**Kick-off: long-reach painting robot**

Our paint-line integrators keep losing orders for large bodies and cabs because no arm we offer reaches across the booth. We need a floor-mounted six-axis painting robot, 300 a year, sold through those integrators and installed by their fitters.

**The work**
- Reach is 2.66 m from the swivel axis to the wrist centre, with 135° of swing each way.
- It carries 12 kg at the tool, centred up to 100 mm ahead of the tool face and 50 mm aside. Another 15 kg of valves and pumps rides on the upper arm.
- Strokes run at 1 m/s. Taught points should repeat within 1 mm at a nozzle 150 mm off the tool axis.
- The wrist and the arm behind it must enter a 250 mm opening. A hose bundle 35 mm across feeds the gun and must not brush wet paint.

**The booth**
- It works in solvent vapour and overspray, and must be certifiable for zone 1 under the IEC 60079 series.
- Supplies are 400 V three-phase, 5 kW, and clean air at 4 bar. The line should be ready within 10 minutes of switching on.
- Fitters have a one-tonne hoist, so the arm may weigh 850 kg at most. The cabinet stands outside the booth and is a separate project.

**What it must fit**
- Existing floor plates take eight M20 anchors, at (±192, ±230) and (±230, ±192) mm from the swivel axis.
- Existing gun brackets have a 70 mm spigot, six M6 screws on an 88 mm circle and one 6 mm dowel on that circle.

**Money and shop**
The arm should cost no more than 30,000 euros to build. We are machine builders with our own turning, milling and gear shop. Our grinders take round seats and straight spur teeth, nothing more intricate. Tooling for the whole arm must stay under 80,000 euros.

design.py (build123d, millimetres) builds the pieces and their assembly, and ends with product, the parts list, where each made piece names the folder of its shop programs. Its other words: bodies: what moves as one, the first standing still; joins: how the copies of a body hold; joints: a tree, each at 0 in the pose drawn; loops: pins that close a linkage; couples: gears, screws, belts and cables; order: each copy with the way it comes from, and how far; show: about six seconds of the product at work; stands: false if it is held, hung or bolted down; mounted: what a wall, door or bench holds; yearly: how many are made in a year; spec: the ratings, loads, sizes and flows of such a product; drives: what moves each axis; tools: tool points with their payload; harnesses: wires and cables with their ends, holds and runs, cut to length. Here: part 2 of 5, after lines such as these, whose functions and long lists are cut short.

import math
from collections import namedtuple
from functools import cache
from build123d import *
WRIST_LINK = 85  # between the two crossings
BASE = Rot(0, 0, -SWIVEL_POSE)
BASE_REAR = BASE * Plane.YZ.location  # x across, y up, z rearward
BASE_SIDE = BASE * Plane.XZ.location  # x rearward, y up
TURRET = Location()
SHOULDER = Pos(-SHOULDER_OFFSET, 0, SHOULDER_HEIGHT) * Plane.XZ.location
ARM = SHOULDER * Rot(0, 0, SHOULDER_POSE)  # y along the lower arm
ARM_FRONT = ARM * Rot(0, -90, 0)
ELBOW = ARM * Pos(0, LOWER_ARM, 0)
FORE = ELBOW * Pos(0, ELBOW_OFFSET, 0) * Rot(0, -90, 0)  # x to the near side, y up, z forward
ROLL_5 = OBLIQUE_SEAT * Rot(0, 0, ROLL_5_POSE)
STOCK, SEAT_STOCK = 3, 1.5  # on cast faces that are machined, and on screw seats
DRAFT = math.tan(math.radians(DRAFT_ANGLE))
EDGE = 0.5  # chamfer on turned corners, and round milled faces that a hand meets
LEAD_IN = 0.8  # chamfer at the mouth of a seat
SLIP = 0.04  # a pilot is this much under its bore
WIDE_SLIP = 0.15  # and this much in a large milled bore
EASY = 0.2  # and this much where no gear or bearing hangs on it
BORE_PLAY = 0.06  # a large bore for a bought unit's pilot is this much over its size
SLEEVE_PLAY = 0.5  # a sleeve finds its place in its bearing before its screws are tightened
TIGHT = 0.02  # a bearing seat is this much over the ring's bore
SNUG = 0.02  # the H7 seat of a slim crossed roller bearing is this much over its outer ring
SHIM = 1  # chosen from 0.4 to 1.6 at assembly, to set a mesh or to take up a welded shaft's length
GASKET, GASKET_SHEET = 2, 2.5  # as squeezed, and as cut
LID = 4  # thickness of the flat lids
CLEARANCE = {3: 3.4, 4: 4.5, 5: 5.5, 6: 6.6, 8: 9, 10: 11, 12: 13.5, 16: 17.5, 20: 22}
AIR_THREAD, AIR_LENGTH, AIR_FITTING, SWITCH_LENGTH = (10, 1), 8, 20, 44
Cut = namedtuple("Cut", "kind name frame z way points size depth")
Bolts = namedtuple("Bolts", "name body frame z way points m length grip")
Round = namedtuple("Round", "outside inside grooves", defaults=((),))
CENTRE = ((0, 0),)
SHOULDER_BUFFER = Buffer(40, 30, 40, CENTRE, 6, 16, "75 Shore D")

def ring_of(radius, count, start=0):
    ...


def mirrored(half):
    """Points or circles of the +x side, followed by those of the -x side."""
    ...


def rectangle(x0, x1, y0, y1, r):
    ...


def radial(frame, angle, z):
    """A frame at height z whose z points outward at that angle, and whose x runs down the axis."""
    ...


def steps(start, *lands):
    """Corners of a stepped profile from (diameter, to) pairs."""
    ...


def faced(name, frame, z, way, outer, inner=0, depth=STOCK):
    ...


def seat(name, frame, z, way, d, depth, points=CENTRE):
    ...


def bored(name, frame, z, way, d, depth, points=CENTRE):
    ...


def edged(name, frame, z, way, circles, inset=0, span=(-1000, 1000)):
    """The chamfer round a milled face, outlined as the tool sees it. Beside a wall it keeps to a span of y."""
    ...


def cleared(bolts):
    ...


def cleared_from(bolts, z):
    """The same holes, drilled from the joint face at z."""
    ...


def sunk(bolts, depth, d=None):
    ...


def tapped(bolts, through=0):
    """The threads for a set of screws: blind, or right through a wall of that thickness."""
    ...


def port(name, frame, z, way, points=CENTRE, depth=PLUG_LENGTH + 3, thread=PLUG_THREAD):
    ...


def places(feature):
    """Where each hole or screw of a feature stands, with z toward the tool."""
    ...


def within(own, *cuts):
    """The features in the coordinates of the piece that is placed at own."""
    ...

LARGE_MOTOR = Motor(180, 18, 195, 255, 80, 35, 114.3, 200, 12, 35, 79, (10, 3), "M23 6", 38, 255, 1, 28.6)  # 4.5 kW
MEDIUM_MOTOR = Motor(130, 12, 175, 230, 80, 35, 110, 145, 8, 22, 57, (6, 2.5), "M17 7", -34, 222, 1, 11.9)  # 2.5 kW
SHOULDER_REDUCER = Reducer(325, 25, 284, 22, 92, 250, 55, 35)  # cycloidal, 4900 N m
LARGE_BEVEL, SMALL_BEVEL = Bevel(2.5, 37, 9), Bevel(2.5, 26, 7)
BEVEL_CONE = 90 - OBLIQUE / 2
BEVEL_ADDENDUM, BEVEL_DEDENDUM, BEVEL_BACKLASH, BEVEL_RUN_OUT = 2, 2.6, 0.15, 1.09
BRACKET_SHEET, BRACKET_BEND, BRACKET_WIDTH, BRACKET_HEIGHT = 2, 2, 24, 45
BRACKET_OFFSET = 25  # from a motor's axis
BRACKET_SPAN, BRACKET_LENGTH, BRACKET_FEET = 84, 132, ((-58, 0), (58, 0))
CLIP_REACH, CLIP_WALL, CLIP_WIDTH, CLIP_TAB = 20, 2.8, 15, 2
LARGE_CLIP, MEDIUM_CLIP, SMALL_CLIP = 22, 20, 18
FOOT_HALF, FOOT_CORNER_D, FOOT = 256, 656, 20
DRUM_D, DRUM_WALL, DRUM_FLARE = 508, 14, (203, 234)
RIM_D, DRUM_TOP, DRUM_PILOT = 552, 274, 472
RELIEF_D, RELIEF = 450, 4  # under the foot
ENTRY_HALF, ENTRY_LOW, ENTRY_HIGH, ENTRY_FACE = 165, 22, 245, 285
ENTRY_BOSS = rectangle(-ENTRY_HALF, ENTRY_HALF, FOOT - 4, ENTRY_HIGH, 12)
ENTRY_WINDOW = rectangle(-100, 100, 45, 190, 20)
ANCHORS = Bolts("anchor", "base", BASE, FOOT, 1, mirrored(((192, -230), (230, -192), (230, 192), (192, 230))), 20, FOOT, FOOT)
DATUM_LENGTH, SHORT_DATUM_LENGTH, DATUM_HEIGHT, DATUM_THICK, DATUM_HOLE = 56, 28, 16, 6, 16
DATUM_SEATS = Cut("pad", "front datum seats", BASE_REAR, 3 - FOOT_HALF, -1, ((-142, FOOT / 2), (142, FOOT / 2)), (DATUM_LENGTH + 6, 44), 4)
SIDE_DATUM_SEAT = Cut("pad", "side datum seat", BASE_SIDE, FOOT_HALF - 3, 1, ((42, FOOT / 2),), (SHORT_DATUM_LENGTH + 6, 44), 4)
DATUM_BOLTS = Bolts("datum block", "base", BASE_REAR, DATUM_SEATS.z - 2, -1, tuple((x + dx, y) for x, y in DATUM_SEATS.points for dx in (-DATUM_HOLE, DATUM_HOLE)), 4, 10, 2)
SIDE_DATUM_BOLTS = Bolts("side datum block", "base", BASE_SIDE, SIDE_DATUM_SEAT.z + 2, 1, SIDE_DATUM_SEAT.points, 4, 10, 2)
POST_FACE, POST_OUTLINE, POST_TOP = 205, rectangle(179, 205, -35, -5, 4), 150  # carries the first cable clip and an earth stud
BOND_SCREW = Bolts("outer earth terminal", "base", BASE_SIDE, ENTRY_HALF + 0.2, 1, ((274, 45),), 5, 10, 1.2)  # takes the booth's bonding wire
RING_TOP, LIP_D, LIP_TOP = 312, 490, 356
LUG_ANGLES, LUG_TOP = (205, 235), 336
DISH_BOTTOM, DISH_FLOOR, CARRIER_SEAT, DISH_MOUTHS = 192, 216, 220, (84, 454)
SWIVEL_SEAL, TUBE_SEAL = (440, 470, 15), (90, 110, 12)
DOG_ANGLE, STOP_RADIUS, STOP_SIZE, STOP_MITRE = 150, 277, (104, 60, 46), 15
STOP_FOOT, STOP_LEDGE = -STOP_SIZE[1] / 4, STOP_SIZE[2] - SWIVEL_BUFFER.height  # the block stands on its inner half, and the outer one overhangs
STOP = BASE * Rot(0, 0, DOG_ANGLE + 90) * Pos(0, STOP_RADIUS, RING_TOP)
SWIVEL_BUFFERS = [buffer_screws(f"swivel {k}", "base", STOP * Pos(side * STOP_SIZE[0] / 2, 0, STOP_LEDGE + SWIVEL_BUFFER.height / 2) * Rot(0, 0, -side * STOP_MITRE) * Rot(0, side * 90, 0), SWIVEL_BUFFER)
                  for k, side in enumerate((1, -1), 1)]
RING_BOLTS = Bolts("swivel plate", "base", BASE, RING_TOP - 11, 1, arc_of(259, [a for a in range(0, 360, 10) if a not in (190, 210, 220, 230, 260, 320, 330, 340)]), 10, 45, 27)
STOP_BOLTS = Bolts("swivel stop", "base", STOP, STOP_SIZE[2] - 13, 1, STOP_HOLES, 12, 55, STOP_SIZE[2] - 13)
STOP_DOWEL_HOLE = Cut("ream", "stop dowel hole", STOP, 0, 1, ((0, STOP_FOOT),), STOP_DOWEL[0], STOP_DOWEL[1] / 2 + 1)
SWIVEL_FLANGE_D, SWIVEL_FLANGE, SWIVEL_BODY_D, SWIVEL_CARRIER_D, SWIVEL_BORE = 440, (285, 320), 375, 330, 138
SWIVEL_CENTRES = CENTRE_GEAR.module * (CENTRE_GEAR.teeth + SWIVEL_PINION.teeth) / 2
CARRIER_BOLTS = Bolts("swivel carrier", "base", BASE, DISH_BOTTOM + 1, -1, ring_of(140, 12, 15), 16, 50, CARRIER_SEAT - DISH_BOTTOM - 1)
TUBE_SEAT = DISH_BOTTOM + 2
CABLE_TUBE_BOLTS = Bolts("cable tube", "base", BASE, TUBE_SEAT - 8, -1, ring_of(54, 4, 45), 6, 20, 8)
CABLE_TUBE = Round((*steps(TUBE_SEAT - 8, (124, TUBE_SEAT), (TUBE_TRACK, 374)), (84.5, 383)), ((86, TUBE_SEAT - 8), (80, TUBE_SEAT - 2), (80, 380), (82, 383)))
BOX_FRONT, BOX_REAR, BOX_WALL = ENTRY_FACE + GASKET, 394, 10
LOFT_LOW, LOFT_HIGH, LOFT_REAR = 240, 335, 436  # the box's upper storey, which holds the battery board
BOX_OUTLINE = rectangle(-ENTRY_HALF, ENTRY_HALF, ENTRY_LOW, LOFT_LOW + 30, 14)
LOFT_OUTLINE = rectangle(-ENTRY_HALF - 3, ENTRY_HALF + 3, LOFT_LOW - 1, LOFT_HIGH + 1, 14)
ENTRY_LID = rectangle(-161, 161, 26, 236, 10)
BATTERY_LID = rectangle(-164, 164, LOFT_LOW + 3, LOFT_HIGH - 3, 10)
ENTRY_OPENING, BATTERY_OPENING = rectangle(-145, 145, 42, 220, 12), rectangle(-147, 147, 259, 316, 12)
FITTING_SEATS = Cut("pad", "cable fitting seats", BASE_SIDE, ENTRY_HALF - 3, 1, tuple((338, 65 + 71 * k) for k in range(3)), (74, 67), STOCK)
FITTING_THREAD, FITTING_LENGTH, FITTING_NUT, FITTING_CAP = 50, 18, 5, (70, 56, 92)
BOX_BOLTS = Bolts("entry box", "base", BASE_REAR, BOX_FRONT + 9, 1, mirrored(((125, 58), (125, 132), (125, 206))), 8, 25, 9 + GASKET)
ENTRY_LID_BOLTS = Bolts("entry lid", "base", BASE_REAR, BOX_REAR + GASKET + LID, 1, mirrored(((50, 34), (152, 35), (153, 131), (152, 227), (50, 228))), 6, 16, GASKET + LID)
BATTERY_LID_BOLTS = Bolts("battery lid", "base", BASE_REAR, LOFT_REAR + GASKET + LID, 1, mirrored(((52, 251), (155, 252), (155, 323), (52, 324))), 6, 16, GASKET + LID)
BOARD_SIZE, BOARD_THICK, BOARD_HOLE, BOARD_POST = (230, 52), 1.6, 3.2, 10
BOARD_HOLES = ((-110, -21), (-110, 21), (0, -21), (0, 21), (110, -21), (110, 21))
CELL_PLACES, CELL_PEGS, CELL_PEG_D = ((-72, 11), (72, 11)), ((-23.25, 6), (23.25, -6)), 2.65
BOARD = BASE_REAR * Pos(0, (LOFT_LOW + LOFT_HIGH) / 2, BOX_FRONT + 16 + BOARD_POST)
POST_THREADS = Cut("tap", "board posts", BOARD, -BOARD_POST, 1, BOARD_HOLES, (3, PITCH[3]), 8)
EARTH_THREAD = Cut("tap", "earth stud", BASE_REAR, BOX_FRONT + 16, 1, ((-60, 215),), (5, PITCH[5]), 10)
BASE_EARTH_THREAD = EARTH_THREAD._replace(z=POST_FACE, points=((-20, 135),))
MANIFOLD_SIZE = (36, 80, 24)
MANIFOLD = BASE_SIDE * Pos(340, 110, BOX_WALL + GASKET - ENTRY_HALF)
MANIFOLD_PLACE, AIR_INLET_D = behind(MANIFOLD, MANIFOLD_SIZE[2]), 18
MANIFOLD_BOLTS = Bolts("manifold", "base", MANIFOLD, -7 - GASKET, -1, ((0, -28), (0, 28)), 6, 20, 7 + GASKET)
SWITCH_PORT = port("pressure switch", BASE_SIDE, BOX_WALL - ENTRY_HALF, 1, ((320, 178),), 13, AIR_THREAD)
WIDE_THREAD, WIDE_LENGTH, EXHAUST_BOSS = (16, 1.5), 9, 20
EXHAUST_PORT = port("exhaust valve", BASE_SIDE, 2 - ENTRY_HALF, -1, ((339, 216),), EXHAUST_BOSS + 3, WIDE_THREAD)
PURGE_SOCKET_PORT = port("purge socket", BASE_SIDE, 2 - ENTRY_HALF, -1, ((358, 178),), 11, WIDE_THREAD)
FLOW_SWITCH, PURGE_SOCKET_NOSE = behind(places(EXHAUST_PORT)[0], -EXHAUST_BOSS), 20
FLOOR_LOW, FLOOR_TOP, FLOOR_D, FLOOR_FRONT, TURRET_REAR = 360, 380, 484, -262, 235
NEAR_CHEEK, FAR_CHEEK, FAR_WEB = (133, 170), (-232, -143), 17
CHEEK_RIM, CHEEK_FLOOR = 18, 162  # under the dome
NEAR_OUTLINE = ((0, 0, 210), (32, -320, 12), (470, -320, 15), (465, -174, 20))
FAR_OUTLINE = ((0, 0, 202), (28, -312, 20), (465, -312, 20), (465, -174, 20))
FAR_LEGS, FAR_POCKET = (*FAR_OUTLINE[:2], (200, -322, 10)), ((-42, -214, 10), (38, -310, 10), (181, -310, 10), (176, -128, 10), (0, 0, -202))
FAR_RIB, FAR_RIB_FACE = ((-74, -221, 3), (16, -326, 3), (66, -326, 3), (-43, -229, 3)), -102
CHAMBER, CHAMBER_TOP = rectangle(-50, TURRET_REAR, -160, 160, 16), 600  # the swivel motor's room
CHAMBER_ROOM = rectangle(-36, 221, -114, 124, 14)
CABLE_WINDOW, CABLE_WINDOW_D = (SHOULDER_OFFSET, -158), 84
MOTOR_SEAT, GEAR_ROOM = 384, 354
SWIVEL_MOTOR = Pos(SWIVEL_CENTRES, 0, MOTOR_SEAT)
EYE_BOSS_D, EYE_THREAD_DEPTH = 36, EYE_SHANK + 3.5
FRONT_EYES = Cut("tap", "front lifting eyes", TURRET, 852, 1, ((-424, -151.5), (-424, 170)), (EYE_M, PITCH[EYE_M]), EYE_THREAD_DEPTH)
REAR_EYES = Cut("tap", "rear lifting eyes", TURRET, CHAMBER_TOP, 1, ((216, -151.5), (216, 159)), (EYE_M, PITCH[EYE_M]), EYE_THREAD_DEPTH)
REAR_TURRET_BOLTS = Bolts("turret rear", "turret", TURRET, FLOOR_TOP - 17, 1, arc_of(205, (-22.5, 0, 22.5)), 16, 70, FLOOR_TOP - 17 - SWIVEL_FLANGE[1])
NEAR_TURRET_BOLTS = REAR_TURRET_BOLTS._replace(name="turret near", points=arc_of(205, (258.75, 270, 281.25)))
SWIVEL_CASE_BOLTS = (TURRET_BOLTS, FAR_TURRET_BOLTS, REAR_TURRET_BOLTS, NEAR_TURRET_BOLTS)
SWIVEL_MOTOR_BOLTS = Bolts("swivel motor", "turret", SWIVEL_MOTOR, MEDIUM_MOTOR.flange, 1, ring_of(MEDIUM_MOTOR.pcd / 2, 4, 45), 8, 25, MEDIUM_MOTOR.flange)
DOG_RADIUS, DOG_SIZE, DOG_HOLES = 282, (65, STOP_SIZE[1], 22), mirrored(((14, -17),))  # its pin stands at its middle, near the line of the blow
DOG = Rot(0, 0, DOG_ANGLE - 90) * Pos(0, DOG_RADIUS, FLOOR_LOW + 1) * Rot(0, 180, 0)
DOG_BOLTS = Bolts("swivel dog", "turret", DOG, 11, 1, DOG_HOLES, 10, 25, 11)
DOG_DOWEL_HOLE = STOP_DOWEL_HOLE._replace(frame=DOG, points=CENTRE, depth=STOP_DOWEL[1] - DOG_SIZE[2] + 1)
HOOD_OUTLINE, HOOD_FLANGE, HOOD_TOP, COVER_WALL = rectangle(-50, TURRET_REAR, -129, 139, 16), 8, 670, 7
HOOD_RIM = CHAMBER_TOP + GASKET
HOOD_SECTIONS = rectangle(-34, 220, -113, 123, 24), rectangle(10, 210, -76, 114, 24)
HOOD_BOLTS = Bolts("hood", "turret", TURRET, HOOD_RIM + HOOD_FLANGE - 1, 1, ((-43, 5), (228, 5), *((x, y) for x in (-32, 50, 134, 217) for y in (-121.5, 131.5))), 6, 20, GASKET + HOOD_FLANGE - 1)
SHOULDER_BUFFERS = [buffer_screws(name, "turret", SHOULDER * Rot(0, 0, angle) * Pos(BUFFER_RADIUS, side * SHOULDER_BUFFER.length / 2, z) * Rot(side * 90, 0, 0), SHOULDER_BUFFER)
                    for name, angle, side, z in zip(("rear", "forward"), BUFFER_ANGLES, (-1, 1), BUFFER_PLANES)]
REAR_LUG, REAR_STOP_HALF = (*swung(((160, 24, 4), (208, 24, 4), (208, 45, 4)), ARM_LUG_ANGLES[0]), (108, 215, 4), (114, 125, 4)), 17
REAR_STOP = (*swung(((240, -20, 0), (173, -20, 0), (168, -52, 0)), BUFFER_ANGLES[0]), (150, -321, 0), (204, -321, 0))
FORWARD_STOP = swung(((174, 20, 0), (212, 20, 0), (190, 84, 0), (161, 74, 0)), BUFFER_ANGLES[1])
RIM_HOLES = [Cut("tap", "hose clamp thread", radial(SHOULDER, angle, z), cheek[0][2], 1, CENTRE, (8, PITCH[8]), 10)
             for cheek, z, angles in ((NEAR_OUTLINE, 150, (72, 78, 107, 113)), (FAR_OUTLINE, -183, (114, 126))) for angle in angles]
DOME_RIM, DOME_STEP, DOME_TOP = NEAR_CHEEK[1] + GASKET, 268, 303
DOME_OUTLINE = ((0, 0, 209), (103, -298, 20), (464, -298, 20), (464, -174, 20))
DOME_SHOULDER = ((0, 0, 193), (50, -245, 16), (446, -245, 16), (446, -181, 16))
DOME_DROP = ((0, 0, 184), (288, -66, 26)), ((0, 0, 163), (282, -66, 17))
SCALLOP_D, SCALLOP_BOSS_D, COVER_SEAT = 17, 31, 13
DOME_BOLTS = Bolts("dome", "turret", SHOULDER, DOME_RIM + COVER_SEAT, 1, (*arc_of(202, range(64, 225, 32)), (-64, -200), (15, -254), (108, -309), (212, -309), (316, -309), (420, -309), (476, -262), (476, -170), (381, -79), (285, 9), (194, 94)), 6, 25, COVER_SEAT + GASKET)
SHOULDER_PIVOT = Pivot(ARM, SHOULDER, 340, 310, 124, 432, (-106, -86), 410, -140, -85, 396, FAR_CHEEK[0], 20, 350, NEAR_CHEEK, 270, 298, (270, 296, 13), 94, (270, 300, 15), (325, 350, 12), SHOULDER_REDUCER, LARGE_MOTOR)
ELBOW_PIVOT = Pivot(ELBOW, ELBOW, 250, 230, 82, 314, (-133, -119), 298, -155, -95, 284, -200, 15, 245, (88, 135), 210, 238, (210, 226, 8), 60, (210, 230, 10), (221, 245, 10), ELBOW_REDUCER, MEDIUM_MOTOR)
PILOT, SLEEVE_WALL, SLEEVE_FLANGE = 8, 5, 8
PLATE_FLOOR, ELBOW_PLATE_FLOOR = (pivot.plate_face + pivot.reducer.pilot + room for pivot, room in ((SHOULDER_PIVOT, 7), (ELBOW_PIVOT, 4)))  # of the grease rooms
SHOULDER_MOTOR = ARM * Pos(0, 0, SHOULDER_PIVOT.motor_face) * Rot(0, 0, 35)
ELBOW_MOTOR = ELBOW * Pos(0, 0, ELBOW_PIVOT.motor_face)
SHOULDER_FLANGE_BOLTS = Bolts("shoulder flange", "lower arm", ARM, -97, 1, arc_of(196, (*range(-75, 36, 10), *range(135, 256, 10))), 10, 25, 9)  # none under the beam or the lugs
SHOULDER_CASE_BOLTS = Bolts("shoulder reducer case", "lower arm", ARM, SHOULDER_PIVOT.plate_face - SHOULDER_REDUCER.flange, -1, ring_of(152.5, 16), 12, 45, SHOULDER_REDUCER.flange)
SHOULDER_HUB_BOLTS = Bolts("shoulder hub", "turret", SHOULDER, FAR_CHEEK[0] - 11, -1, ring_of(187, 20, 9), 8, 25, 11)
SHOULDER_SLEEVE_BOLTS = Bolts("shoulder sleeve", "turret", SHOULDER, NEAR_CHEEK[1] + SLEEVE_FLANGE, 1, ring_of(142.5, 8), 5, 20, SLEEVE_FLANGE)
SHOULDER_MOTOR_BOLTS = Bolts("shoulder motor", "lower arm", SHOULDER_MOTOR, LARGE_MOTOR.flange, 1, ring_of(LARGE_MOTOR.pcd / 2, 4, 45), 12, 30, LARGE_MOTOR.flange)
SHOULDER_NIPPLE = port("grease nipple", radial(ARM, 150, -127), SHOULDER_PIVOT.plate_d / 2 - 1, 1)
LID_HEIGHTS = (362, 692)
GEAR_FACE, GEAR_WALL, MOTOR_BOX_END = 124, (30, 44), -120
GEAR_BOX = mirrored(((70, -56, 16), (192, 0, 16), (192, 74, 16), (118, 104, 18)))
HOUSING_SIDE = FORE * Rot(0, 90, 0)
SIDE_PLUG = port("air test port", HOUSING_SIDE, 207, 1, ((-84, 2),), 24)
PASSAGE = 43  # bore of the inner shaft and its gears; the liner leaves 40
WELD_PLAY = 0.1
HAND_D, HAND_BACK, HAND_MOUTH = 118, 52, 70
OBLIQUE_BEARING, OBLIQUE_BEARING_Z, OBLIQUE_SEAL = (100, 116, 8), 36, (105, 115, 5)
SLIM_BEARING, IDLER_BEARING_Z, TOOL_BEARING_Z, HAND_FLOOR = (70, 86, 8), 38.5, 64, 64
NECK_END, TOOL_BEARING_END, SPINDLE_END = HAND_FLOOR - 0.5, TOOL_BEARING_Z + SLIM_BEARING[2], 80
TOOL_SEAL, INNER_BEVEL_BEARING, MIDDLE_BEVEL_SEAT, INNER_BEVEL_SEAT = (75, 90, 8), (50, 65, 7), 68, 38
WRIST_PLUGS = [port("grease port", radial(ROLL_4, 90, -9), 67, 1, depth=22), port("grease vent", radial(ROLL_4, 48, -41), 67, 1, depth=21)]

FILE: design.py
HAND_PLUG = port("grease port", radial(ROLL_5, -86, 80), 57, 1, depth=24)


def cone_point(gear, share, rise):
    """(diameter, z) of a point that stands rise over the pitch cone, at that share of the cone distance."""
    cone = math.radians(BEVEL_CONE)
    distance = gear.module * gear.teeth / 2 / math.sin(cone)
    return round(2 * share * (distance * math.sin(cone) + rise * math.cos(cone)), 2), round(share * (distance * math.cos(cone) - rise * math.sin(cone)), 2)


def toe_share(gear):
    return 1 - gear.face * math.sin(math.radians(BEVEL_CONE)) / (gear.module * gear.teeth / 2)


def bevel_corners(gear):
    """The blank's corners: the teeth's tip at heel and toe, and the foot of the toe cone."""
    return cone_point(gear, 1, BEVEL_ADDENDUM), cone_point(gear, toe_share(gear), BEVEL_ADDENDUM), cone_point(gear, toe_share(gear), -2 * BEVEL_DEDENDUM)


# Blanks of the hollow bevel gears, with the cone's apex at the origin
LARGE_HEEL, LARGE_TOE, LARGE_FOOT = bevel_corners(LARGE_BEVEL)
SMALL_HEEL, SMALL_TOE, SMALL_FOOT = bevel_corners(SMALL_BEVEL)
LINER_D, LINER_BORE, LINER_BEND, LINER_LEG = 44, 40, 36, 32
# A bronze ferrule is bonded on each leg of a liner. Its land bears in a ground bore of the gear, and it carries the seal that runs there
LINER_TRACK, LINER_PLAY, LINER_SPIGOT, FERRULE_SOCKET, FERRULE_SOCKET_Z = 47, 0.1, 42.6, 43, (21, 26.5)
LINER_SEAL, LINER_SEAL_PRESS = (42.5, LINER_TRACK, 3.5), 0.2  # the press of a rubber-covered steel case, as in DIN 3760
FERRULE = Round(steps(FERRULE_SOCKET_Z[0], (LINER_TRACK - LINER_PLAY, LINER_LEG - LINER_SEAL[2]), (LINER_SEAL[0] + LINER_SEAL_PRESS, LINER_LEG)),
                steps(FERRULE_SOCKET_Z[0], (FERRULE_SOCKET, FERRULE_SOCKET_Z[1]), (LINER_BORE, LINER_LEG)))
SMALL_MOUTH = (SMALL_TOE, SMALL_FOOT, *steps(SMALL_FOOT[1] + 3, (LINER_TRACK, LINER_LEG + 1)), (PASSAGE, LINER_LEG + 1))
MIDDLE_BEVEL = Round((LARGE_TOE, *steps(LARGE_HEEL[1], (LARGE_HEEL[0], 36), (76, MIDDLE_BEVEL_SEAT - SHIM), (70 + TIGHT, 76), (66, 106))), (LARGE_TOE, *steps(LARGE_FOOT[1], (LARGE_FOOT[0], 32), (65 - TIGHT, 45), (60, 50), (52, 96), (57 + WELD_PLAY, 106))))
INNER_BEVEL = Round((SMALL_TOE, *steps(SMALL_HEEL[1], (SMALL_HEEL[0], 28), (56, INNER_BEVEL_SEAT - SHIM), (50 + TIGHT, 45), (49.6, 72))), (*SMALL_MOUTH, (PASSAGE, 64), *steps(64, (47 + WELD_PLAY, 72))))
NECK_BEVEL = Round((LARGE_TOE, *steps(LARGE_HEEL[1], (LARGE_HEEL[0], 32), (106, OBLIQUE_BEARING_Z), (100 + TIGHT, HAND_BACK), (100 - TIGHT, NECK_END))), (LARGE_TOE, LARGE_FOOT, (LARGE_FOOT[0], 31), *steps(35, (81, IDLER_BEARING_Z), (86 + SNUG, NECK_END))))
IDLER_BEVEL = Round((SMALL_TOE, *steps(SMALL_HEEL[1], (SMALL_HEEL[0], 32), (70 + TIGHT, 46.5), (76, 51), (SMALL_HEEL[0], WRIST_LINK - SMALL_HEEL[1])), (SMALL_TOE[0], WRIST_LINK - SMALL_TOE[1])), (*SMALL_MOUTH, *((d, WRIST_LINK - z) for d, z in reversed(SMALL_MOUTH))), ((67, 35.85, IDLER_BEARING_Z),))
TOOL_BEVEL = Round((SMALL_TOE, *steps(SMALL_HEEL[1], (SMALL_HEEL[0], 58), (76, TOOL_BEARING_Z - SHIM), (70 + TIGHT, TOOL_BEARING_END), (70 - TIGHT, SPINDLE_END))), (*SMALL_MOUTH, (PASSAGE, SPINDLE_END)))

# ---------------------------------------------------------------- where the harness is held
BRACKETS = {  # name: body, place; the harness crosses each bracket along its y
    "cheek": ("turret", SHOULDER * Rot(0, 0, -120) * Pos(0, 172, CHEEK_FLOOR)),
    "shoulder": ("lower arm", SHOULDER_MOTOR * Pos(0, BRACKET_OFFSET, LARGE_MOTOR.body)),
    "ear": ("lower arm", ELBOW * Pos(38, -150, ELBOW_PIVOT.cheek[1]) * Rot(0, 0, 12)),
    "elbow": ("upper arm", ELBOW_MOTOR * Pos(0, BRACKET_OFFSET, MEDIUM_MOTOR.body)),
}
BRACKET_BOLTS = {name: Bolts(f"{name} bracket", body, place, BRACKET_SHEET, 1, BRACKET_FEET, 5, 10, BRACKET_SHEET) for name, (body, place) in BRACKETS.items()}
CLIPS = {  # name: body, place, size
    **{name: (BRACKETS[name][0], BRACKETS[name][1] * Pos(0, 0, BRACKET_HEIGHT), size) for name, size in zip(BRACKETS, (MEDIUM_CLIP, MEDIUM_CLIP, SMALL_CLIP, SMALL_CLIP))},
    "base": ("base", BASE_REAR * Pos(-20, 85, POST_FACE) * Rot(0, 0, 90), LARGE_CLIP),  # its screw faces the entry lid
    "chamber": ("turret", Plane.XZ.location * Pos(0, 525, -LARGE_CLIP / 2 - CLIP_WALL) * Rot(0, 0, 180), LARGE_CLIP),  # its screw faces the window under the dome
    "waist": ("lower arm", ARM_FRONT * Pos(0, LID_HEIGHTS[0], -60), SMALL_CLIP),
    "neck": ("lower arm", ARM_FRONT * Pos(0, LID_HEIGHTS[1] - 20, -60), SMALL_CLIP),
}
CLIP_BOLTS = {name: Bolts(f"{name} clip", body, place, CLIP_TAB, 1, ((CLIP_REACH, 0),), 5, 8 if name in BRACKETS else 10, CLIP_TAB) for name, (body, place, _) in CLIPS.items()}

# Plugged holes; the first four sets also hold their castings down on the mill
BASE_PORTS = port("drain", BASE, FOOT, 1, ((0, -190), (0, 190)), FOOT)
DISH_PORTS = port("grease drain", BASE, DISH_BOTTOM, -1, ((0, -202), (0, 202)), 27)
PLATE_PORTS = port("grease vent", ARM, SHOULDER_PIVOT.flange[0] + PILOT, 1, ring_of(128, 4, 35), 20)
HUB_PORTS = port("grease drain", SHOULDER, FAR_CHEEK[0] - SHOULDER_PIVOT.hub, -1, ((0, -150), (0, 150)), 31)
SWIVEL_NIPPLE = port("swivel grease nipple", TURRET, FLOOR_TOP, 1, ((-100, -70),), FLOOR_TOP - GEAR_ROOM + 4)
SWIVEL_OUTLET = port("grease outlet", radial(BASE, 95, 292), RIM_D / 2 - 0.3, 1)
SWIVEL_OUTLET_WAY = SWIVEL_OUTLET._replace(kind="drill", size=6, depth=54)
ELBOW_HUB_PORT = port("grease drain", ELBOW, ELBOW_PIVOT.hub_face - ELBOW_PIVOT.hub, -1, ((0, -100),), 26)
BARREL_PORTS = port("drain", FORE * Plane.XZ.location, 94, 1, ((-28, 316), (-8, 160)), 20)
# Grease enters the wrist's spur room over the rearmost mesh, and leaves through a sump under the foremost.
SUMP, SUMP_FLOOR = ((-84, -72, 8), (0, -70, 8), (0, -40, 8), (-60, -35, 8)), 102
HOUSING_TOP = FORE * Pos(0, max(y + r for _, y, r in GEAR_BOX), GEAR_FACE + STOCK) * Rot(-90, 0, 0)
GEAR_NIPPLE, GEAR_VENT = (port(name, HOUSING_TOP, -1, 1, ((-34, y),), 20) for name, y in (("grease nipple", 65), ("grease vent", 20)))
GEAR_DRAIN = port("grease drain", HOUSING_SIDE, -118, -1, ((-112, -72),))
GEAR_DRAIN_WAY = GEAR_DRAIN._replace(kind="drill", size=6, depth=32)
PLUGS = {"base": ("base", BASE_PORTS), "dish": ("base", DISH_PORTS), "outlet": ("base", SWIVEL_OUTLET), "plate": ("lower arm", PLATE_PORTS), "hub": ("turret", HUB_PORTS), "elbow hub": ("lower arm", ELBOW_HUB_PORT),
         "housing": ("upper arm", SIDE_PLUG), "gear vent": ("upper arm", GEAR_VENT), "gear drain": ("upper arm", GEAR_DRAIN), "barrel": ("upper arm", BARREL_PORTS),
         "wrist": ("forearm", WRIST_PLUGS[0]), "vent": ("forearm", WRIST_PLUGS[1]), "hand": ("wrist", HAND_PLUG)}


# ================================================================ features, added to the part being built
def outline(circles, z=0, frame=Location(), inset=0):
    """A face bounded by circles (x, y, radius) and their tangents, anticlockwise. A negative radius is hollow."""
    circles = [(x, y, r - inset if r else 0) for x, y, r in circles]
    with BuildSketch() as sketch:
        if len(circles) == 1:
            with Locations(circles[0][:2]):
                Circle(circles[0][2])
        else:
            pairs = list(zip(circles, [*circles[1:], circles[0]]))
            normals = [math.atan2(b[1] - a[1], b[0] - a[0]) - math.acos((a[2] - b[2]) / math.dist(a[:2], b[:2])) for a, b in pairs]

            def rim(circle, angle):
                return circle[0] + circle[2] * math.cos(angle), circle[1] + circle[2] * math.sin(angle)

            with BuildLine():
                for (here, following), before, after in zip(pairs, [normals[-1], *normals], normals):
                    if here[2]:
                        turn = (after - before) % math.copysign(math.tau, here[2])
                        ThreePointArc(rim(here, before), rim(here, before + turn / 2), rim(here, after))
                    Line(rim(here, after), rim(following, after))
            make_face()
    face = sketch.face()
    return frame * Pos(0, 0, z) * (face if face.normal_at().Z > 0 else -face)


def slab(circles, z0, z1, frame=Location(), inset=0, mode=Mode.ADD):
    extrude(outline(circles, z0, frame, inset), z1 - z0, dir=Plane(frame).z_dir, mode=mode)


def drafted(circles, z0, z1, frame=Location(), inset=0, mode=Mode.ADD):
    """A slab that narrows from z0 toward z1."""
    loft([outline(circles, z0, frame, inset), outline(circles, z1, frame, inset + DRAFT * abs(z1 - z0))], ruled=True, mode=mode)


def disc(d, z0, z1, points=CENTRE, frame=Location(), mode=Mode.ADD):
    with Locations(*[frame * Pos(x, y, (z0 + z1) / 2) for x, y in points]):
        Cylinder(d / 2, abs(z1 - z0), mode=mode)


def block(x, y, z, frame=Location(), mode=Mode.ADD):
    """A box from three (from, to) spans."""
    with Locations(frame * Pos(sum(x) / 2, sum(y) / 2, sum(z) / 2)):
        Box(*(abs(b - a) for a, b in (x, y, z)), mode=mode)


def hexagon(across, z0, z1, mode=Mode.ADD):
    with BuildSketch(Plane.XY.offset(z0)) as sketch:
        RegularPolygon(across / 2, 6, major_radius=False)
    extrude(sketch.sketch, z1 - z0, mode=mode)


def spun(corners, frame=Location(), mode=Mode.ADD):
    """A closed (diameter, z) profile revolved about the frame's z."""
    with BuildSketch(Plane(frame * Plane.XZ.location)) as sketch:
        with BuildLine():
            Polyline(*[(d / 2, z) for d, z in corners], close=True)
        make_face()
    revolve(sketch.sketch, Axis(frame.position, Plane(frame).z_dir), mode=mode)


def broken(corners, inside):
    """One side of a turned profile, with a chamfer on each square corner that stands out."""
    inward = 100 if inside else -100
    path = [(corners[0][0] + inward, corners[0][1]), *corners, (corners[-1][0] + inward, corners[-1][1])]
    result = []
    for before, (d, z), after in zip(path, path[1:], path[2:]):
        legs = [Vector((p[0] - d) / 2, p[1] - z) for p in (before, after)]
        square = abs(legs[0].dot(legs[1])) < 1e-6 and min(leg.length for leg in legs) > 2 * EDGE
        if square and legs[0].cross(legs[1]).Z * inward > 0:
            result += [(d + 2 * EDGE * leg.normalized().X, z + EDGE * leg.normalized().Y) for leg in legs]
        else:
            result.append((d, z))
    return result


def turned(shape, sharp=False):
    outside, inside = shape.outside if sharp else broken(shape.outside, False), broken(shape.inside, True)
    spun([*outside, *(corner for corner in reversed(inside) if corner not in outside)])
    for d, z0, z1 in shape.grooves:
        spun(((d, z0), (d + 8, z0), (d + 8, z1), (d, z1)), mode=Mode.SUBTRACT)


def tap_drill_depth(cut):
    return cut.depth + 2 * cut.size[1]


@cache
def cutter(kind, size, depth):
    """What one machined feature takes away."""
    with BuildPart() as tool:
        if kind == "face":
            spun(((size[0], 0), (size[1], 0), (size[1], depth + 0.5), (size[0], depth + 0.5)))
        elif kind == "pad":
            slab(rectangle(-size[0] / 2, size[0] / 2, -size[1] / 2, size[1] / 2, 25 if min(size) > 150 else 10), 0, depth + 0.5)
        elif kind == "sink":
            disc(size, 0, depth)
        elif kind == "seat":
            spun(((0, 1), (size + 2 * LEAD_IN + 2, 1), (size, -LEAD_IN), (size, -depth), (0, -depth)))
        elif kind == "tap":
            core, bottom = size[0] - size[1], -depth - 2 * size[1]
            spun(((0, 0.3), (size[0], 0.3), (size[0], -depth), (core, -depth), (core, bottom), (0, bottom - 0.3 * core)))
        elif kind == "ream":
            spun(((0, 0.3), (size, 0.3), (size, -depth), (0, -depth - 0.3 * size)))
        elif kind == "chamfer":
            spun(((size - 2 * depth - 2, 1), (size + 2, 1), (size + 2, -depth - 1)))
        elif kind == "mouth":
            spun(((0, 1), (size + 2 * depth + 2, 1), (size - 2, -depth - 1), (0, -depth - 1)))
        elif kind == "edge":
            circles, inset, span = size
            slab(circles, -depth - 1, 1, inset=inset - 2)
            loft([outline(circles, -depth - 1, inset=inset - 1), outline(circles, 1, inset=inset + depth + 1)], ruled=True, mode=Mode.SUBTRACT)
            block((-1000, 1000), span, (-depth - 2, 2), mode=Mode.INTERSECT)
        else:
            disc(size, -depth, 0.3)
    return tool.part


def machine(cuts):
    for kinds in (("face", "pad"), ("seat", "chamfer"), ("bore",), ("sink", "notch"), ("edge", "mouth"), ("drill", "ream"), ("tap",)):
        tools = [place * cutter(cut.kind, cut.size, cut.depth) for cut in cuts if cut.kind in kinds for place in places(cut)]
        if tools:
            add(tools, mode=Mode.SUBTRACT, clean=False)


def ridged(circles, z0, z1, frame=Location()):
    """A slab whose two faces rise to a low ridge at x = 0, as draft for a pattern that parts there."""
    reach = max(abs(x) + r for x, _, r in circles if r > 0) + 1
    rise = DRAFT * reach
    with BuildPart() as part:
        slab(circles, z0 - rise - 1, z1 + rise + 1)
        with BuildSketch(Plane.XZ):
            Polygon((reach, z0), (reach, z1), (0, z1 + rise), (-reach, z1), (-reach, z0), (0, z0 - rise), align=None)
        extrude(amount=500, both=True, mode=Mode.INTERSECT)
    return frame * part.part


def level(part, z):
    return part.edges().filter_by(lambda edge: all(abs((edge @ t).Z - z) < 1e-4 for t in (0, 0.4, 1)))


def circles_of(part, *corners):
    """The circular edges at these (diameter, z) corners."""
    return part.edges().filter_by(GeomType.CIRCLE).filter_by(lambda edge: any(abs(2 * edge.radius - d) + abs(edge.arc_center.Z - z) < 1e-3 for d, z in corners))


def machined(cuts, outside, *rooms):
    with BuildPart() as piece:
        add(outside)
        for room in rooms:
            add(room, mode=Mode.SUBTRACT)
        machine(cuts)
    return piece.part


def flat_piece(circles, thickness, holes, hole_d, opening=None):
    """A lid or gasket, with an ear of material round each hole that lies near its opening."""
    with BuildPart() as piece:
        slab(circles, 0, thickness)
        if opening:
            with BuildSketch() as window:
                add(opening)
                with Locations(*holes):
                    Circle(hole_d / 2 + 4, mode=Mode.SUBTRACT)
            extrude(window.sketch, thickness, mode=Mode.SUBTRACT)
        disc(hole_d, 0, thickness, holes, mode=Mode.SUBTRACT)
    return piece.part


# ================================================================ base
BASE_CUTS = within(
    BASE,
    faced("foot", BASE, 0, -1, FOOT_CORNER_D + 4, RELIEF_D - 10),
    faced("top face", BASE, DRUM_TOP, 1, RIM_D + 4),
    seat("swivel plate pilot", BASE, DRUM_TOP, 1, DRUM_PILOT, 18),
    Cut("pad", "entry face", BASE_REAR, ENTRY_FACE, 1, ((0, 132),), (380, 280), STOCK), edged("entry face", BASE_REAR, ENTRY_FACE, 1, ENTRY_BOSS),
    DATUM_SEATS, SIDE_DATUM_SEAT, cleared_from(ANCHORS, 0), BASE_PORTS,
    tapped(RING_BOLTS), tapped(BOX_BOLTS), tapped(DATUM_BOLTS), tapped(SIDE_DATUM_BOLTS), tapped(CLIP_BOLTS["base"]), BASE_EARTH_THREAD,
    tapped(BOND_SCREW)._replace(kind="sink", size=18, depth=2), tapped(BOND_SCREW))


@cache
def base_outside():
    with BuildPart() as base:
        drafted(((0, 0, FOOT_CORNER_D / 2),), FOOT, -STOCK)
        drafted(rectangle(-FOOT_HALF, FOOT_HALF, -FOOT_HALF, FOOT_HALF, 10), FOOT, -STOCK, mode=Mode.INTERSECT)
        spun(((0, FOOT), (DRUM_D, FOOT), (DRUM_D, DRUM_FLARE[0]), (RIM_D, DRUM_FLARE[1]), (RIM_D, DRUM_TOP + STOCK), (0, DRUM_TOP + STOCK)))
        fillet(circles_of(base, (DRUM_D, DRUM_FLARE[0]), (RIM_D, DRUM_FLARE[1])), 8)
        spun(((0, FOOT), (DRUM_D + 20, FOOT), (DRUM_D + 6, FOOT + 3), (DRUM_D - 1, FOOT + 11), (0, FOOT + 11)))
        with BuildSketch(Plane.XY.offset(FOOT)):
            Circle(RIM_D / 2)
            Rectangle(2 * FOOT_HALF, 2 * FOOT_HALF, mode=Mode.SUBTRACT)
        extrude(amount=12, mode=Mode.SUBTRACT)
        slab(ENTRY_BOSS, 150, ENTRY_FACE + STOCK, Plane.YZ.location)
        spun(((0, -STOCK), (RELIEF_D, -STOCK), (RELIEF_D - 14, RELIEF), (0, RELIEF)), mode=Mode.SUBTRACT)
    return base.part


@cache
def base_room():
    inner, mouth = DRUM_D - 2 * DRUM_WALL, DRUM_PILOT - 2 * STOCK
    with BuildPart() as room:
        spun(((0, FOOT), (inner, FOOT), (inner, DRUM_FLARE[0] + 16), (mouth, DRUM_FLARE[1] + 4), (mouth, DRUM_TOP + STOCK), (0, DRUM_TOP + STOCK)))
        fillet(circles_of(room, (inner, FOOT)), 10)
        slab(ENTRY_WINDOW, 180, ENTRY_FACE + STOCK, Plane.YZ.location)
        slab(rectangle(-ENTRY_HALF, ENTRY_HALF, FOOT, ENTRY_HIGH, 26), 150, ENTRY_FACE - 28, Plane.YZ.location, inset=DRUM_WALL)
        slab(POST_OUTLINE, FOOT - 1, POST_TOP, mode=Mode.SUBTRACT)
    return room.part


def make_base():
    return machined(BASE_CUTS, base_outside(), base_room())


def datum_cuts(holes):
    bolts = DATUM_BOLTS._replace(frame=Location(), z=DATUM_BOLTS.grip, way=1, points=holes)
    return sunk(bolts, DATUM_THICK - bolts.grip), cleared(bolts)


def bar_outline(size, mitre):
    half, flare = size[0] / 2, size[1] / 2 * math.tan(math.radians(mitre))
    return mirrored(((half - flare, -size[1] / 2, 0), (half + flare, size[1] / 2, 0)))


def bar_piece(size, cuts, mitre=0):
    """A piece of flat bar standing on z = 0."""
    with BuildPart() as piece:
        slab(bar_outline(size, mitre), 0, size[2])
        chamfer(level(piece, size[2]), LEAD_IN)
        machine(cuts)
    return piece.part


def stop_cuts(bolts, dowel_hole, height):
    return sunk(bolts, height - bolts.z), cleared(bolts), dowel_hole._replace(z=height, depth=height + 2)


DATUM_BLOCK = (DATUM_LENGTH, DATUM_HEIGHT, DATUM_THICK), datum_cuts(((-DATUM_HOLE, 0), (DATUM_HOLE, 0)))
SHORT_DATUM_BLOCK = (SHORT_DATUM_LENGTH, DATUM_HEIGHT, DATUM_THICK), datum_cuts(CENTRE)
STOP_REBATE = Cut("pad", "rebate", STOP, STOP_LEDGE, -1, ((0, 22),), (170, 44), STOP_LEDGE)
SWIVEL_STOP = STOP_SIZE, within(STOP, *stop_cuts(STOP_BOLTS, STOP_DOWEL_HOLE, STOP_SIZE[2]), *map(tapped, SWIVEL_BUFFERS), STOP_REBATE), STOP_MITRE
SWIVEL_DOG = DOG_SIZE, within(DOG, *stop_cuts(DOG_BOLTS, DOG_DOWEL_HOLE, DOG_SIZE[2])), STOP_MITRE
AIR_MANIFOLD = MANIFOLD_SIZE, within(MANIFOLD_PLACE, tapped(MANIFOLD_BOLTS), port("air way", MANIFOLD, 0, -1, depth=MANIFOLD_SIZE[2] + 2, thread=AIR_THREAD))


def make_datum_block():
    return bar_piece(*DATUM_BLOCK)


def make_short_datum_block():
    return bar_piece(*SHORT_DATUM_BLOCK)


def make_swivel_stop():
    return bar_piece(*SWIVEL_STOP)


def make_swivel_dog():
    return bar_piece(*SWIVEL_DOG)


def make_air_manifold():
    return bar_piece(*AIR_MANIFOLD)


def make_manifold_gasket():
    width, length, _ = MANIFOLD_SIZE
    return flat_piece(rectangle(-width / 2, width / 2, -length / 2, length / 2, 2), GASKET_SHEET, MANIFOLD_BOLTS.points, CLEARANCE[6], outline(((0, 0, AIR_INLET_D / 2),)))


SWIVEL_PLATE_CUTS = within(
    BASE,
    faced("underside of the rim and pilot", BASE, DRUM_TOP, -1, RIM_D + 14, DRUM_PILOT - EASY, 22),
    faced("cable tube seat", BASE, TUBE_SEAT, -1, 130),
    faced("carrier seat and pilot", BASE, CARRIER_SEAT, 1, SWIVEL_CARRIER_D + 20, SWIVEL_BORE - 2 * SLIP, 6),
    faced("lip", BASE, LIP_TOP, 1, LIP_D + 8), Cut("chamfer", "lip", BASE, LIP_TOP, 1, CENTRE, LIP_D - 2, EDGE),
    seat("seal seat", BASE, LIP_TOP, 1, *SWIVEL_SEAL[1:]),
    seat("cable tube bore", BASE, TUBE_SEAT, -1, TUBE_SEAL[0], 34),
    Cut("pad", "stop seat", STOP, 0, 1, ((0, -2.5),), (124, 56), 1), STOP_DOWEL_HOLE,
    sunk(RING_BOLTS, 13), cleared(RING_BOLTS), sunk(CARRIER_BOLTS, 2), cleared(CARRIER_BOLTS),
    tapped(CABLE_TUBE_BOLTS), tapped(STOP_BOLTS), DISH_PORTS, SWIVEL_OUTLET, SWIVEL_OUTLET_WAY)

@cache
def swivel_plate_outside():
    rim = DRUM_TOP - STOCK
    with BuildPart() as plate:
        spun(((0, DISH_BOTTOM), (452, DISH_BOTTOM), (458, 256), (477, 264), (478, rim), (RIM_D, rim), (RIM_D - 2, RING_TOP + 0.5), (LIP_D, RING_TOP + 0.5),
              (LIP_D - 2, LIP_TOP + STOCK), (0, LIP_TOP + STOCK)))
        fillet(circles_of(plate, (452, DISH_BOTTOM), (458, 256), (478, rim)), 4)
        with BuildSketch(Plane.XZ.rotated((0, 0, LUG_ANGLES[0]))):  # pad of the zero mark
            Polygon((LIP_D / 2 - 4, RING_TOP), (RIM_D / 2 - 1.2, RING_TOP), (RIM_D / 2 - 2, LUG_TOP), (LIP_D / 2 - 4, LUG_TOP), align=None)
        revolve(axis=Axis.Z, revolution_arc=LUG_ANGLES[1] - LUG_ANGLES[0])
    return plate.part


@cache
def swivel_plate_room():
    with BuildPart() as room:
        spun(((0, LIP_TOP + STOCK), (DISH_MOUTHS[1], LIP_TOP + STOCK), (450, 280), (428, 268), (424, DISH_FLOOR), (SWIVEL_CARRIER_D + 8, DISH_FLOOR), (SWIVEL_CARRIER_D, CARRIER_SEAT + STOCK),
              (146, CARRIER_SEAT + STOCK), (144, CARRIER_SEAT + 6), (DISH_MOUTHS[0] + 2, CARRIER_SEAT + 6), (DISH_MOUTHS[0], DISH_BOTTOM), (0, DISH_BOTTOM)))
        fillet(circles_of(room, (424, DISH_FLOOR), (450, 280), (428, 268)), 4)
    return room.part


def make_swivel_plate():
    return machined(SWIVEL_PLATE_CUTS, swivel_plate_outside(), swivel_plate_room())


def turned_piece(shape, cuts=()):
    with BuildPart() as piece:
        turned(shape)
        machine(cuts)
    return piece.part


CABLE_TUBE_CUTS = within(BASE, cleared(CABLE_TUBE_BOLTS))


def make_cable_tube():
    return turned_piece(CABLE_TUBE, CABLE_TUBE_CUTS)


ENTRY_BOX_CUTS = within(
    BASE_REAR,
    Cut("pad", "front face", BASE_REAR, BOX_FRONT, -1, ((0, 178),), (390, 370), STOCK),
    Cut("pad", "entry lid face", BASE_REAR, BOX_REAR, 1, ((0, 118),), (390, 240), STOCK),
    Cut("pad", "battery lid face", BASE_REAR, LOFT_REAR, 1, ((0, 287),), (390, 160), STOCK),
    edged("front face", BASE_REAR, BOX_FRONT, -1, LOFT_OUTLINE, DRAFT * STOCK, (LOFT_LOW + 15, LOFT_HIGH + 10)),
    edged("entry lid face", BASE_REAR, BOX_REAR, 1, BOX_OUTLINE, DRAFT * (BOX_REAR - BOX_FRONT + STOCK), (0, LOFT_LOW - 8)),
    edged("battery lid face", BASE_REAR, LOFT_REAR, 1, LOFT_OUTLINE, DRAFT * (LOFT_REAR - BOX_FRONT + STOCK)),
    FITTING_SEATS, seat("cable fitting holes", BASE_SIDE, FITTING_SEATS.z, 1, FITTING_THREAD + 0.5, 9, FITTING_SEATS.points),
    sunk(BOX_BOLTS, 2), cleared_from(BOX_BOLTS, BOX_FRONT), tapped(ENTRY_LID_BOLTS), tapped(BATTERY_LID_BOLTS), POST_THREADS, EARTH_THREAD,
    sunk(MANIFOLD_BOLTS, 4), cleared(MANIFOLD_BOLTS), Cut("drill", "air inlet", MANIFOLD, -BOX_WALL - GASKET, -1, CENTRE, AIR_INLET_D, BOX_WALL + 1),
    SWITCH_PORT._replace(z=-ENTRY_HALF, way=-1), *(cut for hole in (EXHAUST_PORT, PURGE_SOCKET_PORT) for cut in (hole._replace(kind="sink", size=32, depth=4), hole)))


@cache
def entry_box_outside():
    with BuildPart() as box:
        drafted(BOX_OUTLINE, BOX_FRONT - STOCK, BOX_REAR + STOCK)
        drafted(LOFT_OUTLINE, BOX_FRONT - STOCK, LOFT_REAR + STOCK)
    return box.part


@cache
def entry_box_room():
    half, front = ENTRY_HALF - BOX_WALL, BOX_FRONT + BOX_WALL
    with BuildPart() as room:
        slab(rectangle(-half, half, ENTRY_LOW + 9, LOFT_HIGH - 9, 3), front, BOX_REAR - 18)
        slab(rectangle(-half, half, LOFT_LOW + 9, LOFT_HIGH - 9, 3), front, LOFT_REAR - 18)
        slab(ENTRY_WINDOW, BOX_FRONT - STOCK, front)
        slab(ENTRY_OPENING, front, BOX_REAR + STOCK)
        slab(BATTERY_OPENING, front, LOFT_REAR + STOCK)
        disc(10, -BOARD_POST - 8, -BOARD_POST, BOARD_HOLES, BASE_REAR.inverse() * BOARD, Mode.SUBTRACT)
        disc(16, front - 2, EARTH_THREAD.z, EARTH_THREAD.points, mode=Mode.SUBTRACT)
        disc(30, -EXHAUST_BOSS, 0, frame=BASE_REAR.inverse() * FLOW_SWITCH, mode=Mode.SUBTRACT)
    return room.part


def make_entry_box():
    return machined(ENTRY_BOX_CUTS, entry_box_outside(), entry_box_room())


def make_entry_box_gasket():
    return flat_piece(rectangle(-ENTRY_HALF, ENTRY_HALF, ENTRY_LOW, ENTRY_HIGH, 14), GASKET_SHEET, BOX_BOLTS.points, CLEARANCE[8], outline(ENTRY_WINDOW))


ENTRY_LID_CUTS, BATTERY_LID_CUTS = ([edged("outer face", Location(), LID, 1, lid)] for lid in (ENTRY_LID, BATTERY_LID))


def make_entry_lid():
    return machined(ENTRY_LID_CUTS, flat_piece(ENTRY_LID, LID, ENTRY_LID_BOLTS.points, CLEARANCE[6]))


def make_entry_lid_gasket():
    return flat_piece(ENTRY_LID, GASKET_SHEET, ENTRY_LID_BOLTS.points, CLEARANCE[6], outline(ENTRY_OPENING))


def make_battery_lid():
    return machined(BATTERY_LID_CUTS, flat_piece(BATTERY_LID, LID, BATTERY_LID_BOLTS.points, CLEARANCE[6]))


def make_battery_lid_gasket():
    return flat_piece(BATTERY_LID, GASKET_SHEET, BATTERY_LID_BOLTS.points, CLEARANCE[6], outline(BATTERY_OPENING))


def make_battery_board():
    x, y = (side / 2 for side in BOARD_SIZE)
    with BuildPart() as board:
        add(flat_piece(rectangle(-x, x, -y, y, 0), BOARD_THICK, BOARD_HOLES, BOARD_HOLE))
        for cell in CELL_PLACES:
            disc(CELL_PEG_D, 0, BOARD_THICK, CELL_PEGS, Pos(cell), Mode.SUBTRACT)
    return board.part


# ================================================================ turret
TURRET_CUTS = (
    faced("spigot face", TURRET, SWIVEL_FLANGE[1], -1, SWIVEL_FLANGE_D + 12),
    faced("seal track", TURRET, FLOOR_LOW, -1, SWIVEL_FLANGE_D + 44, SWIVEL_FLANGE_D, FLOOR_LOW - SWIVEL_FLANGE[1]),
    Cut("chamfer", "seal track", TURRET, SWIVEL_FLANGE[1], -1, CENTRE, SWIVEL_FLANGE_D, 3),
    Cut("pad", "dog seat", DOG, 0, 1, CENTRE, (100, 74), 1), DOG_DOWEL_HOLE,
    seat("reducer pilot", TURRET, SWIVEL_FLANGE[1], -1, SWIVEL_BODY_D + BORE_PLAY, 12),
    seat("tube seal seat", TURRET, GEAR_ROOM, -1, TUBE_SEAL[1], 20),
    bored("motor pilot", TURRET, GEAR_ROOM, -1, MEDIUM_MOTOR.pilot + BORE_PLAY / 2, 34, ((SWIVEL_CENTRES, 0),)),
    Cut("pad", "motor seat", SWIVEL_MOTOR, 0, 1, CENTRE, (160, 160), STOCK),
    Cut("pad", "hood face", TURRET, CHAMBER_TOP, 1, ((92, 5),), (350, 272), STOCK),
    Cut("pad", "dome face", SHOULDER, NEAR_CHEEK[1], 1, ((138, -43.5),), (770, 551), STOCK),
    faced("sleeve face", SHOULDER, NEAR_CHEEK[1], 1, SHOULDER_PIVOT.sleeve_flange_d + 12),
    seat("sleeve bore", SHOULDER, NEAR_CHEEK[1], 1, SHOULDER_PIVOT.sleeve_d + SLEEVE_PLAY, 39),
    faced("hub face", SHOULDER, FAR_CHEEK[0], -1, 410),
    seat("hub and seal bore", SHOULDER, FAR_CHEEK[0], -1, SHOULDER_PIVOT.cheek_bore, 86),
    bored("seal shoulder", SHOULDER, FAR_CHEEK[1] - 3, -1, 340, 4),
    *[sunk(bolts, 2) for bolts in SWIVEL_CASE_BOLTS], *[cleared_from(bolts, SWIVEL_FLANGE[1]) for bolts in SWIVEL_CASE_BOLTS],
    tapped(SWIVEL_MOTOR_BOLTS), tapped(HOOD_BOLTS), tapped(DOG_BOLTS), tapped(DOME_BOLTS), tapped(SHOULDER_SLEEVE_BOLTS), tapped(SHOULDER_HUB_BOLTS),
    *map(tapped, SHOULDER_BUFFERS), tapped(BRACKET_BOLTS["cheek"]), tapped(CLIP_BOLTS["chamber"]), FRONT_EYES, REAR_EYES, SWIVEL_NIPPLE, *RIM_HOLES)


@cache
def turret_outside():
    with BuildPart() as far_cheek:
        slab(FAR_LEGS, FAR_CHEEK[0] + 0.5, FAR_CHEEK[1] - FAR_WEB)
        slab(FAR_POCKET, *FAR_CHEEK, mode=Mode.SUBTRACT)
        slab(FAR_OUTLINE, FAR_CHEEK[1] - FAR_WEB, FAR_CHEEK[1])
        fillet(level(far_cheek, FAR_CHEEK[1]), 8)
        slab(FAR_RIB, FAR_CHEEK[1] - 10, FAR_RIB_FACE)
        disc(SHOULDER_PIVOT.hub_d + 4, FAR_CHEEK[0] - STOCK, FAR_CHEEK[0] + 1)
    with BuildPart() as near_cheek:
        slab(NEAR_OUTLINE, *NEAR_CHEEK)
        fillet(level(near_cheek, NEAR_CHEEK[0]), 5)
        slab(DOME_OUTLINE, NEAR_CHEEK[1], NEAR_CHEEK[1] + STOCK)
        slab(DOME_OUTLINE, CHEEK_FLOOR, NEAR_CHEEK[1] + STOCK, inset=CHEEK_RIM, mode=Mode.SUBTRACT)
        disc(SHOULDER_PIVOT.sleeve_flange_d + 4, CHEEK_FLOOR, NEAR_CHEEK[1] + STOCK)
        slab(FORWARD_STOP, NEAR_CHEEK[0] - SHOULDER_BUFFER.width, NEAR_CHEEK[0] + 7)
    with BuildPart() as turret:
        disc(FLOOR_D, FLOOR_LOW, FLOOR_TOP)
        fillet(level(turret, FLOOR_TOP), 6)
        slab(rectangle(FLOOR_FRONT, TURRET_REAR, -NEAR_CHEEK[1], -FAR_CHEEK[0] - 0.5, 0), FLOOR_LOW, FLOOR_TOP)
        disc(SWIVEL_FLANGE_D + 2 * STOCK, SWIVEL_FLANGE[1] - STOCK, FLOOR_LOW)
        add([SHOULDER * near_cheek.part, SHOULDER * far_cheek.part])
        slab(CHAMBER, FLOOR_TOP - 1, CHAMBER_TOP)
        slab(HOOD_OUTLINE, CHAMBER_TOP, CHAMBER_TOP + STOCK)
        disc(EYE_BOSS_D, 740, FRONT_EYES.z, FRONT_EYES.points)
        disc(EYE_BOSS_D, 510, REAR_EYES.z, REAR_EYES.points)
        slab(REAR_STOP, -REAR_STOP_HALF, REAR_STOP_HALF, SHOULDER)
        disc(30, NEAR_TURRET_BOLTS.z + SEAT_STOCK, FLOOR_TOP + 1, NEAR_TURRET_BOLTS.points, mode=Mode.SUBTRACT)
        spun(((0, 310), (SWIVEL_BODY_D - 5, 310), (SWIVEL_BODY_D - 6, GEAR_ROOM - 3), (SWIVEL_BODY_D - 12, GEAR_ROOM), (0, GEAR_ROOM)), mode=Mode.SUBTRACT)
        disc(SHOULDER_PIVOT.sleeve_d - 2 * STOCK, NEAR_CHEEK[0] - 1, NEAR_CHEEK[1] + 9, frame=SHOULDER, mode=Mode.SUBTRACT)
    return turret.part


@cache
def turret_room():
    with BuildPart() as room:
        disc(334, FAR_CHEEK[0] - STOCK, FAR_CHEEK[1], frame=SHOULDER)
        disc(SHOULDER_PIVOT.cheek_bore - 2 * STOCK, FAR_CHEEK[0] - STOCK, FAR_CHEEK[1] - 6, frame=SHOULDER)
        slab(CHAMBER_ROOM, FLOOR_TOP, CHAMBER_TOP + STOCK)
        for y in (-32, 20):
            slab(CHAMBER_ROOM, FLOOR_TOP, CHAMBER_TOP - 40, Pos(0, y))
        disc(CABLE_WINDOW_D, 100, NEAR_CHEEK[1] + STOCK, (CABLE_WINDOW,), SHOULDER)
        spun(((0, GEAR_ROOM), *steps(GEAR_ROOM, (TUBE_SEAL[1] - 10, FLOOR_TOP - 6)), (TUBE_SEAL[0], FLOOR_TOP + 6), (0, FLOOR_TOP + 6)))
        slab(rectangle(-64, 64, -64, 64, 14), -5, STOCK, SWIVEL_MOTOR, mode=Mode.SUBTRACT)
        disc(MEDIUM_MOTOR.pilot - 2 * STOCK, GEAR_ROOM - MOTOR_SEAT, 9, frame=SWIVEL_MOTOR)
        disc(30, REAR_TURRET_BOLTS.z + SEAT_STOCK, MOTOR_SEAT + 9, REAR_TURRET_BOLTS.points)
        slab(rectangle(-12, 50, -12, 12, 10), -20, 0, CLIPS["chamber"][1], mode=Mode.SUBTRACT)
    return room.part


def make_turret():
    return machined(TURRET_CUTS, turret_outside(), turret_room())


HOOD_CUTS = (Cut("pad", "rim", TURRET, HOOD_RIM, -1, ((92, 5),), (340, 320), STOCK), sunk(HOOD_BOLTS, 2), cleared_from(HOOD_BOLTS, HOOD_RIM))


@cache
def hood_outside():
    with BuildPart() as hood:
        loft([outline(HOOD_SECTIONS[0], HOOD_RIM + HOOD_FLANGE), outline(HOOD_SECTIONS[1], HOOD_TOP)], ruled=True)
        fillet(level(hood, HOOD_TOP), 10)
        drafted(HOOD_OUTLINE, HOOD_RIM - STOCK, HOOD_RIM + HOOD_FLANGE)
    return hood.part


@cache
def hood_room():
    with BuildPart() as room:
        loft([outline(HOOD_SECTIONS[0], HOOD_RIM - STOCK, inset=COVER_WALL), outline(HOOD_SECTIONS[0], HOOD_RIM + 5, inset=COVER_WALL + 0.5),
              outline(HOOD_SECTIONS[1], HOOD_TOP - COVER_WALL, inset=COVER_WALL)], ruled=True)
        fillet(level(room, HOOD_TOP - COVER_WALL), 5)
    return room.part


def make_motor_hood():
    return machined(HOOD_CUTS, hood_outside(), hood_room())


def make_hood_gasket():
    return flat_piece(HOOD_OUTLINE, GASKET_SHEET, HOOD_BOLTS.points, CLEARANCE[6], outline(CHAMBER_ROOM))


def scallops(points, z0, z1, d=SCALLOP_D):
    """The hollows over a cover's screw seats or, taken out of its room, the columns that back them."""
    with Locations(*[(x, y, z0) for x, y in points]):
        Cone(d / 2, d / 2 + DRAFT * (z1 - z0), z1 - z0, align=(Align.CENTER, Align.CENTER, Align.MIN), mode=Mode.SUBTRACT)


DOME_CUTS = within(SHOULDER, Cut("pad", "rim", SHOULDER, DOME_RIM, -1, ((138, -54),), (750, 580), STOCK), sunk(DOME_BOLTS, 3, SCALLOP_D - 2), cleared_from(DOME_BOLTS, DOME_RIM))


def dome_shell(wall):
    with BuildPart() as dome:
        loft([outline(DOME_OUTLINE, DOME_RIM + 8, inset=wall + 0.3), outline(DOME_SHOULDER, DOME_STEP - wall, inset=wall)], ruled=True)
        fillet(level(dome, DOME_STEP - wall), 8 - wall / 2)
        loft([outline(DOME_OUTLINE, DOME_RIM - STOCK, inset=wall), outline(DOME_OUTLINE, DOME_RIM + 8, inset=wall + 0.3)], ruled=True)
        loft([outline(DOME_DROP[0], DOME_STEP - wall, inset=wall / 2), outline(DOME_DROP[1], DOME_TOP - wall, inset=wall)], ruled=True)
        fillet(level(dome, DOME_TOP - wall), 6 - wall / 3)
    return dome.part


@cache
def dome_outside():
    with BuildPart() as dome:
        add(dome_shell(0))
        scallops(DOME_BOLTS.points, DOME_BOLTS.z + SEAT_STOCK, DOME_TOP)
    return dome.part


@cache
def dome_room():
    with BuildPart() as room:
        add(dome_shell(COVER_WALL))
        scallops(DOME_BOLTS.points, DOME_RIM - 2 * STOCK, DOME_TOP, SCALLOP_BOSS_D)
    return room.part


def make_shoulder_dome():
    return machined(DOME_CUTS, dome_outside(), dome_room())


def make_dome_gasket():
    return flat_piece(DOME_OUTLINE, GASKET_SHEET, DOME_BOLTS.points, CLEARANCE[6], outline(DOME_OUTLINE, inset=12))


# ================================================================ shoulder and elbow
def plate_cuts(pivot, case_bolts, motor_bolts, nipple, floor):
    grease_way = nipple._replace(kind="drill", name="grease way", size=6, depth=nipple.z - pivot.reducer.body_d / 2 + 2)
    outward = Plane(pivot.frame.inverse() * nipple.frame).z_dir * (pivot.reducer.body_d / 2 - 3)
    notch = Cut("notch", "grease way past the pilot", pivot.frame, pivot.plate_face, -1, [(outward.X, outward.Y)], 14, floor - pivot.plate_face)
    return within(pivot.frame, tapped(case_bolts), tapped(motor_bolts), notch, nipple._replace(kind="sink", size=18, depth=3), nipple, grease_way)


SHOULDER_PLATE_CUTS = (*within(
    ARM,
    faced("arm face and pilot", ARM, SHOULDER_PIVOT.flange[0], 1, SHOULDER_PIVOT.plate_d + 6, SHOULDER_PIVOT.room_d - WIDE_SLIP, PILOT),
    faced("motor face", ARM, SHOULDER_PIVOT.motor_face, 1, 240),
    seat("motor pilot", ARM, SHOULDER_PIVOT.motor_face, 1, LARGE_MOTOR.pilot + BORE_PLAY / 2, 31),
    faced("reducer face", ARM, SHOULDER_PIVOT.plate_face, -1, SHOULDER_PIVOT.plate_d + 6),
    Cut("chamfer", "reducer face", ARM, SHOULDER_PIVOT.plate_face, -1, CENTRE, SHOULDER_PIVOT.plate_d - 1, EDGE),
    seat("reducer pilot", ARM, SHOULDER_PIVOT.plate_face, -1, SHOULDER_REDUCER.body_d + BORE_PLAY, SHOULDER_REDUCER.pilot + 1), PLATE_PORTS, tapped(SHOULDER_FLANGE_BOLTS)),
    *plate_cuts(SHOULDER_PIVOT, SHOULDER_CASE_BOLTS, SHOULDER_MOTOR_BOLTS, SHOULDER_NIPPLE, PLATE_FLOOR))
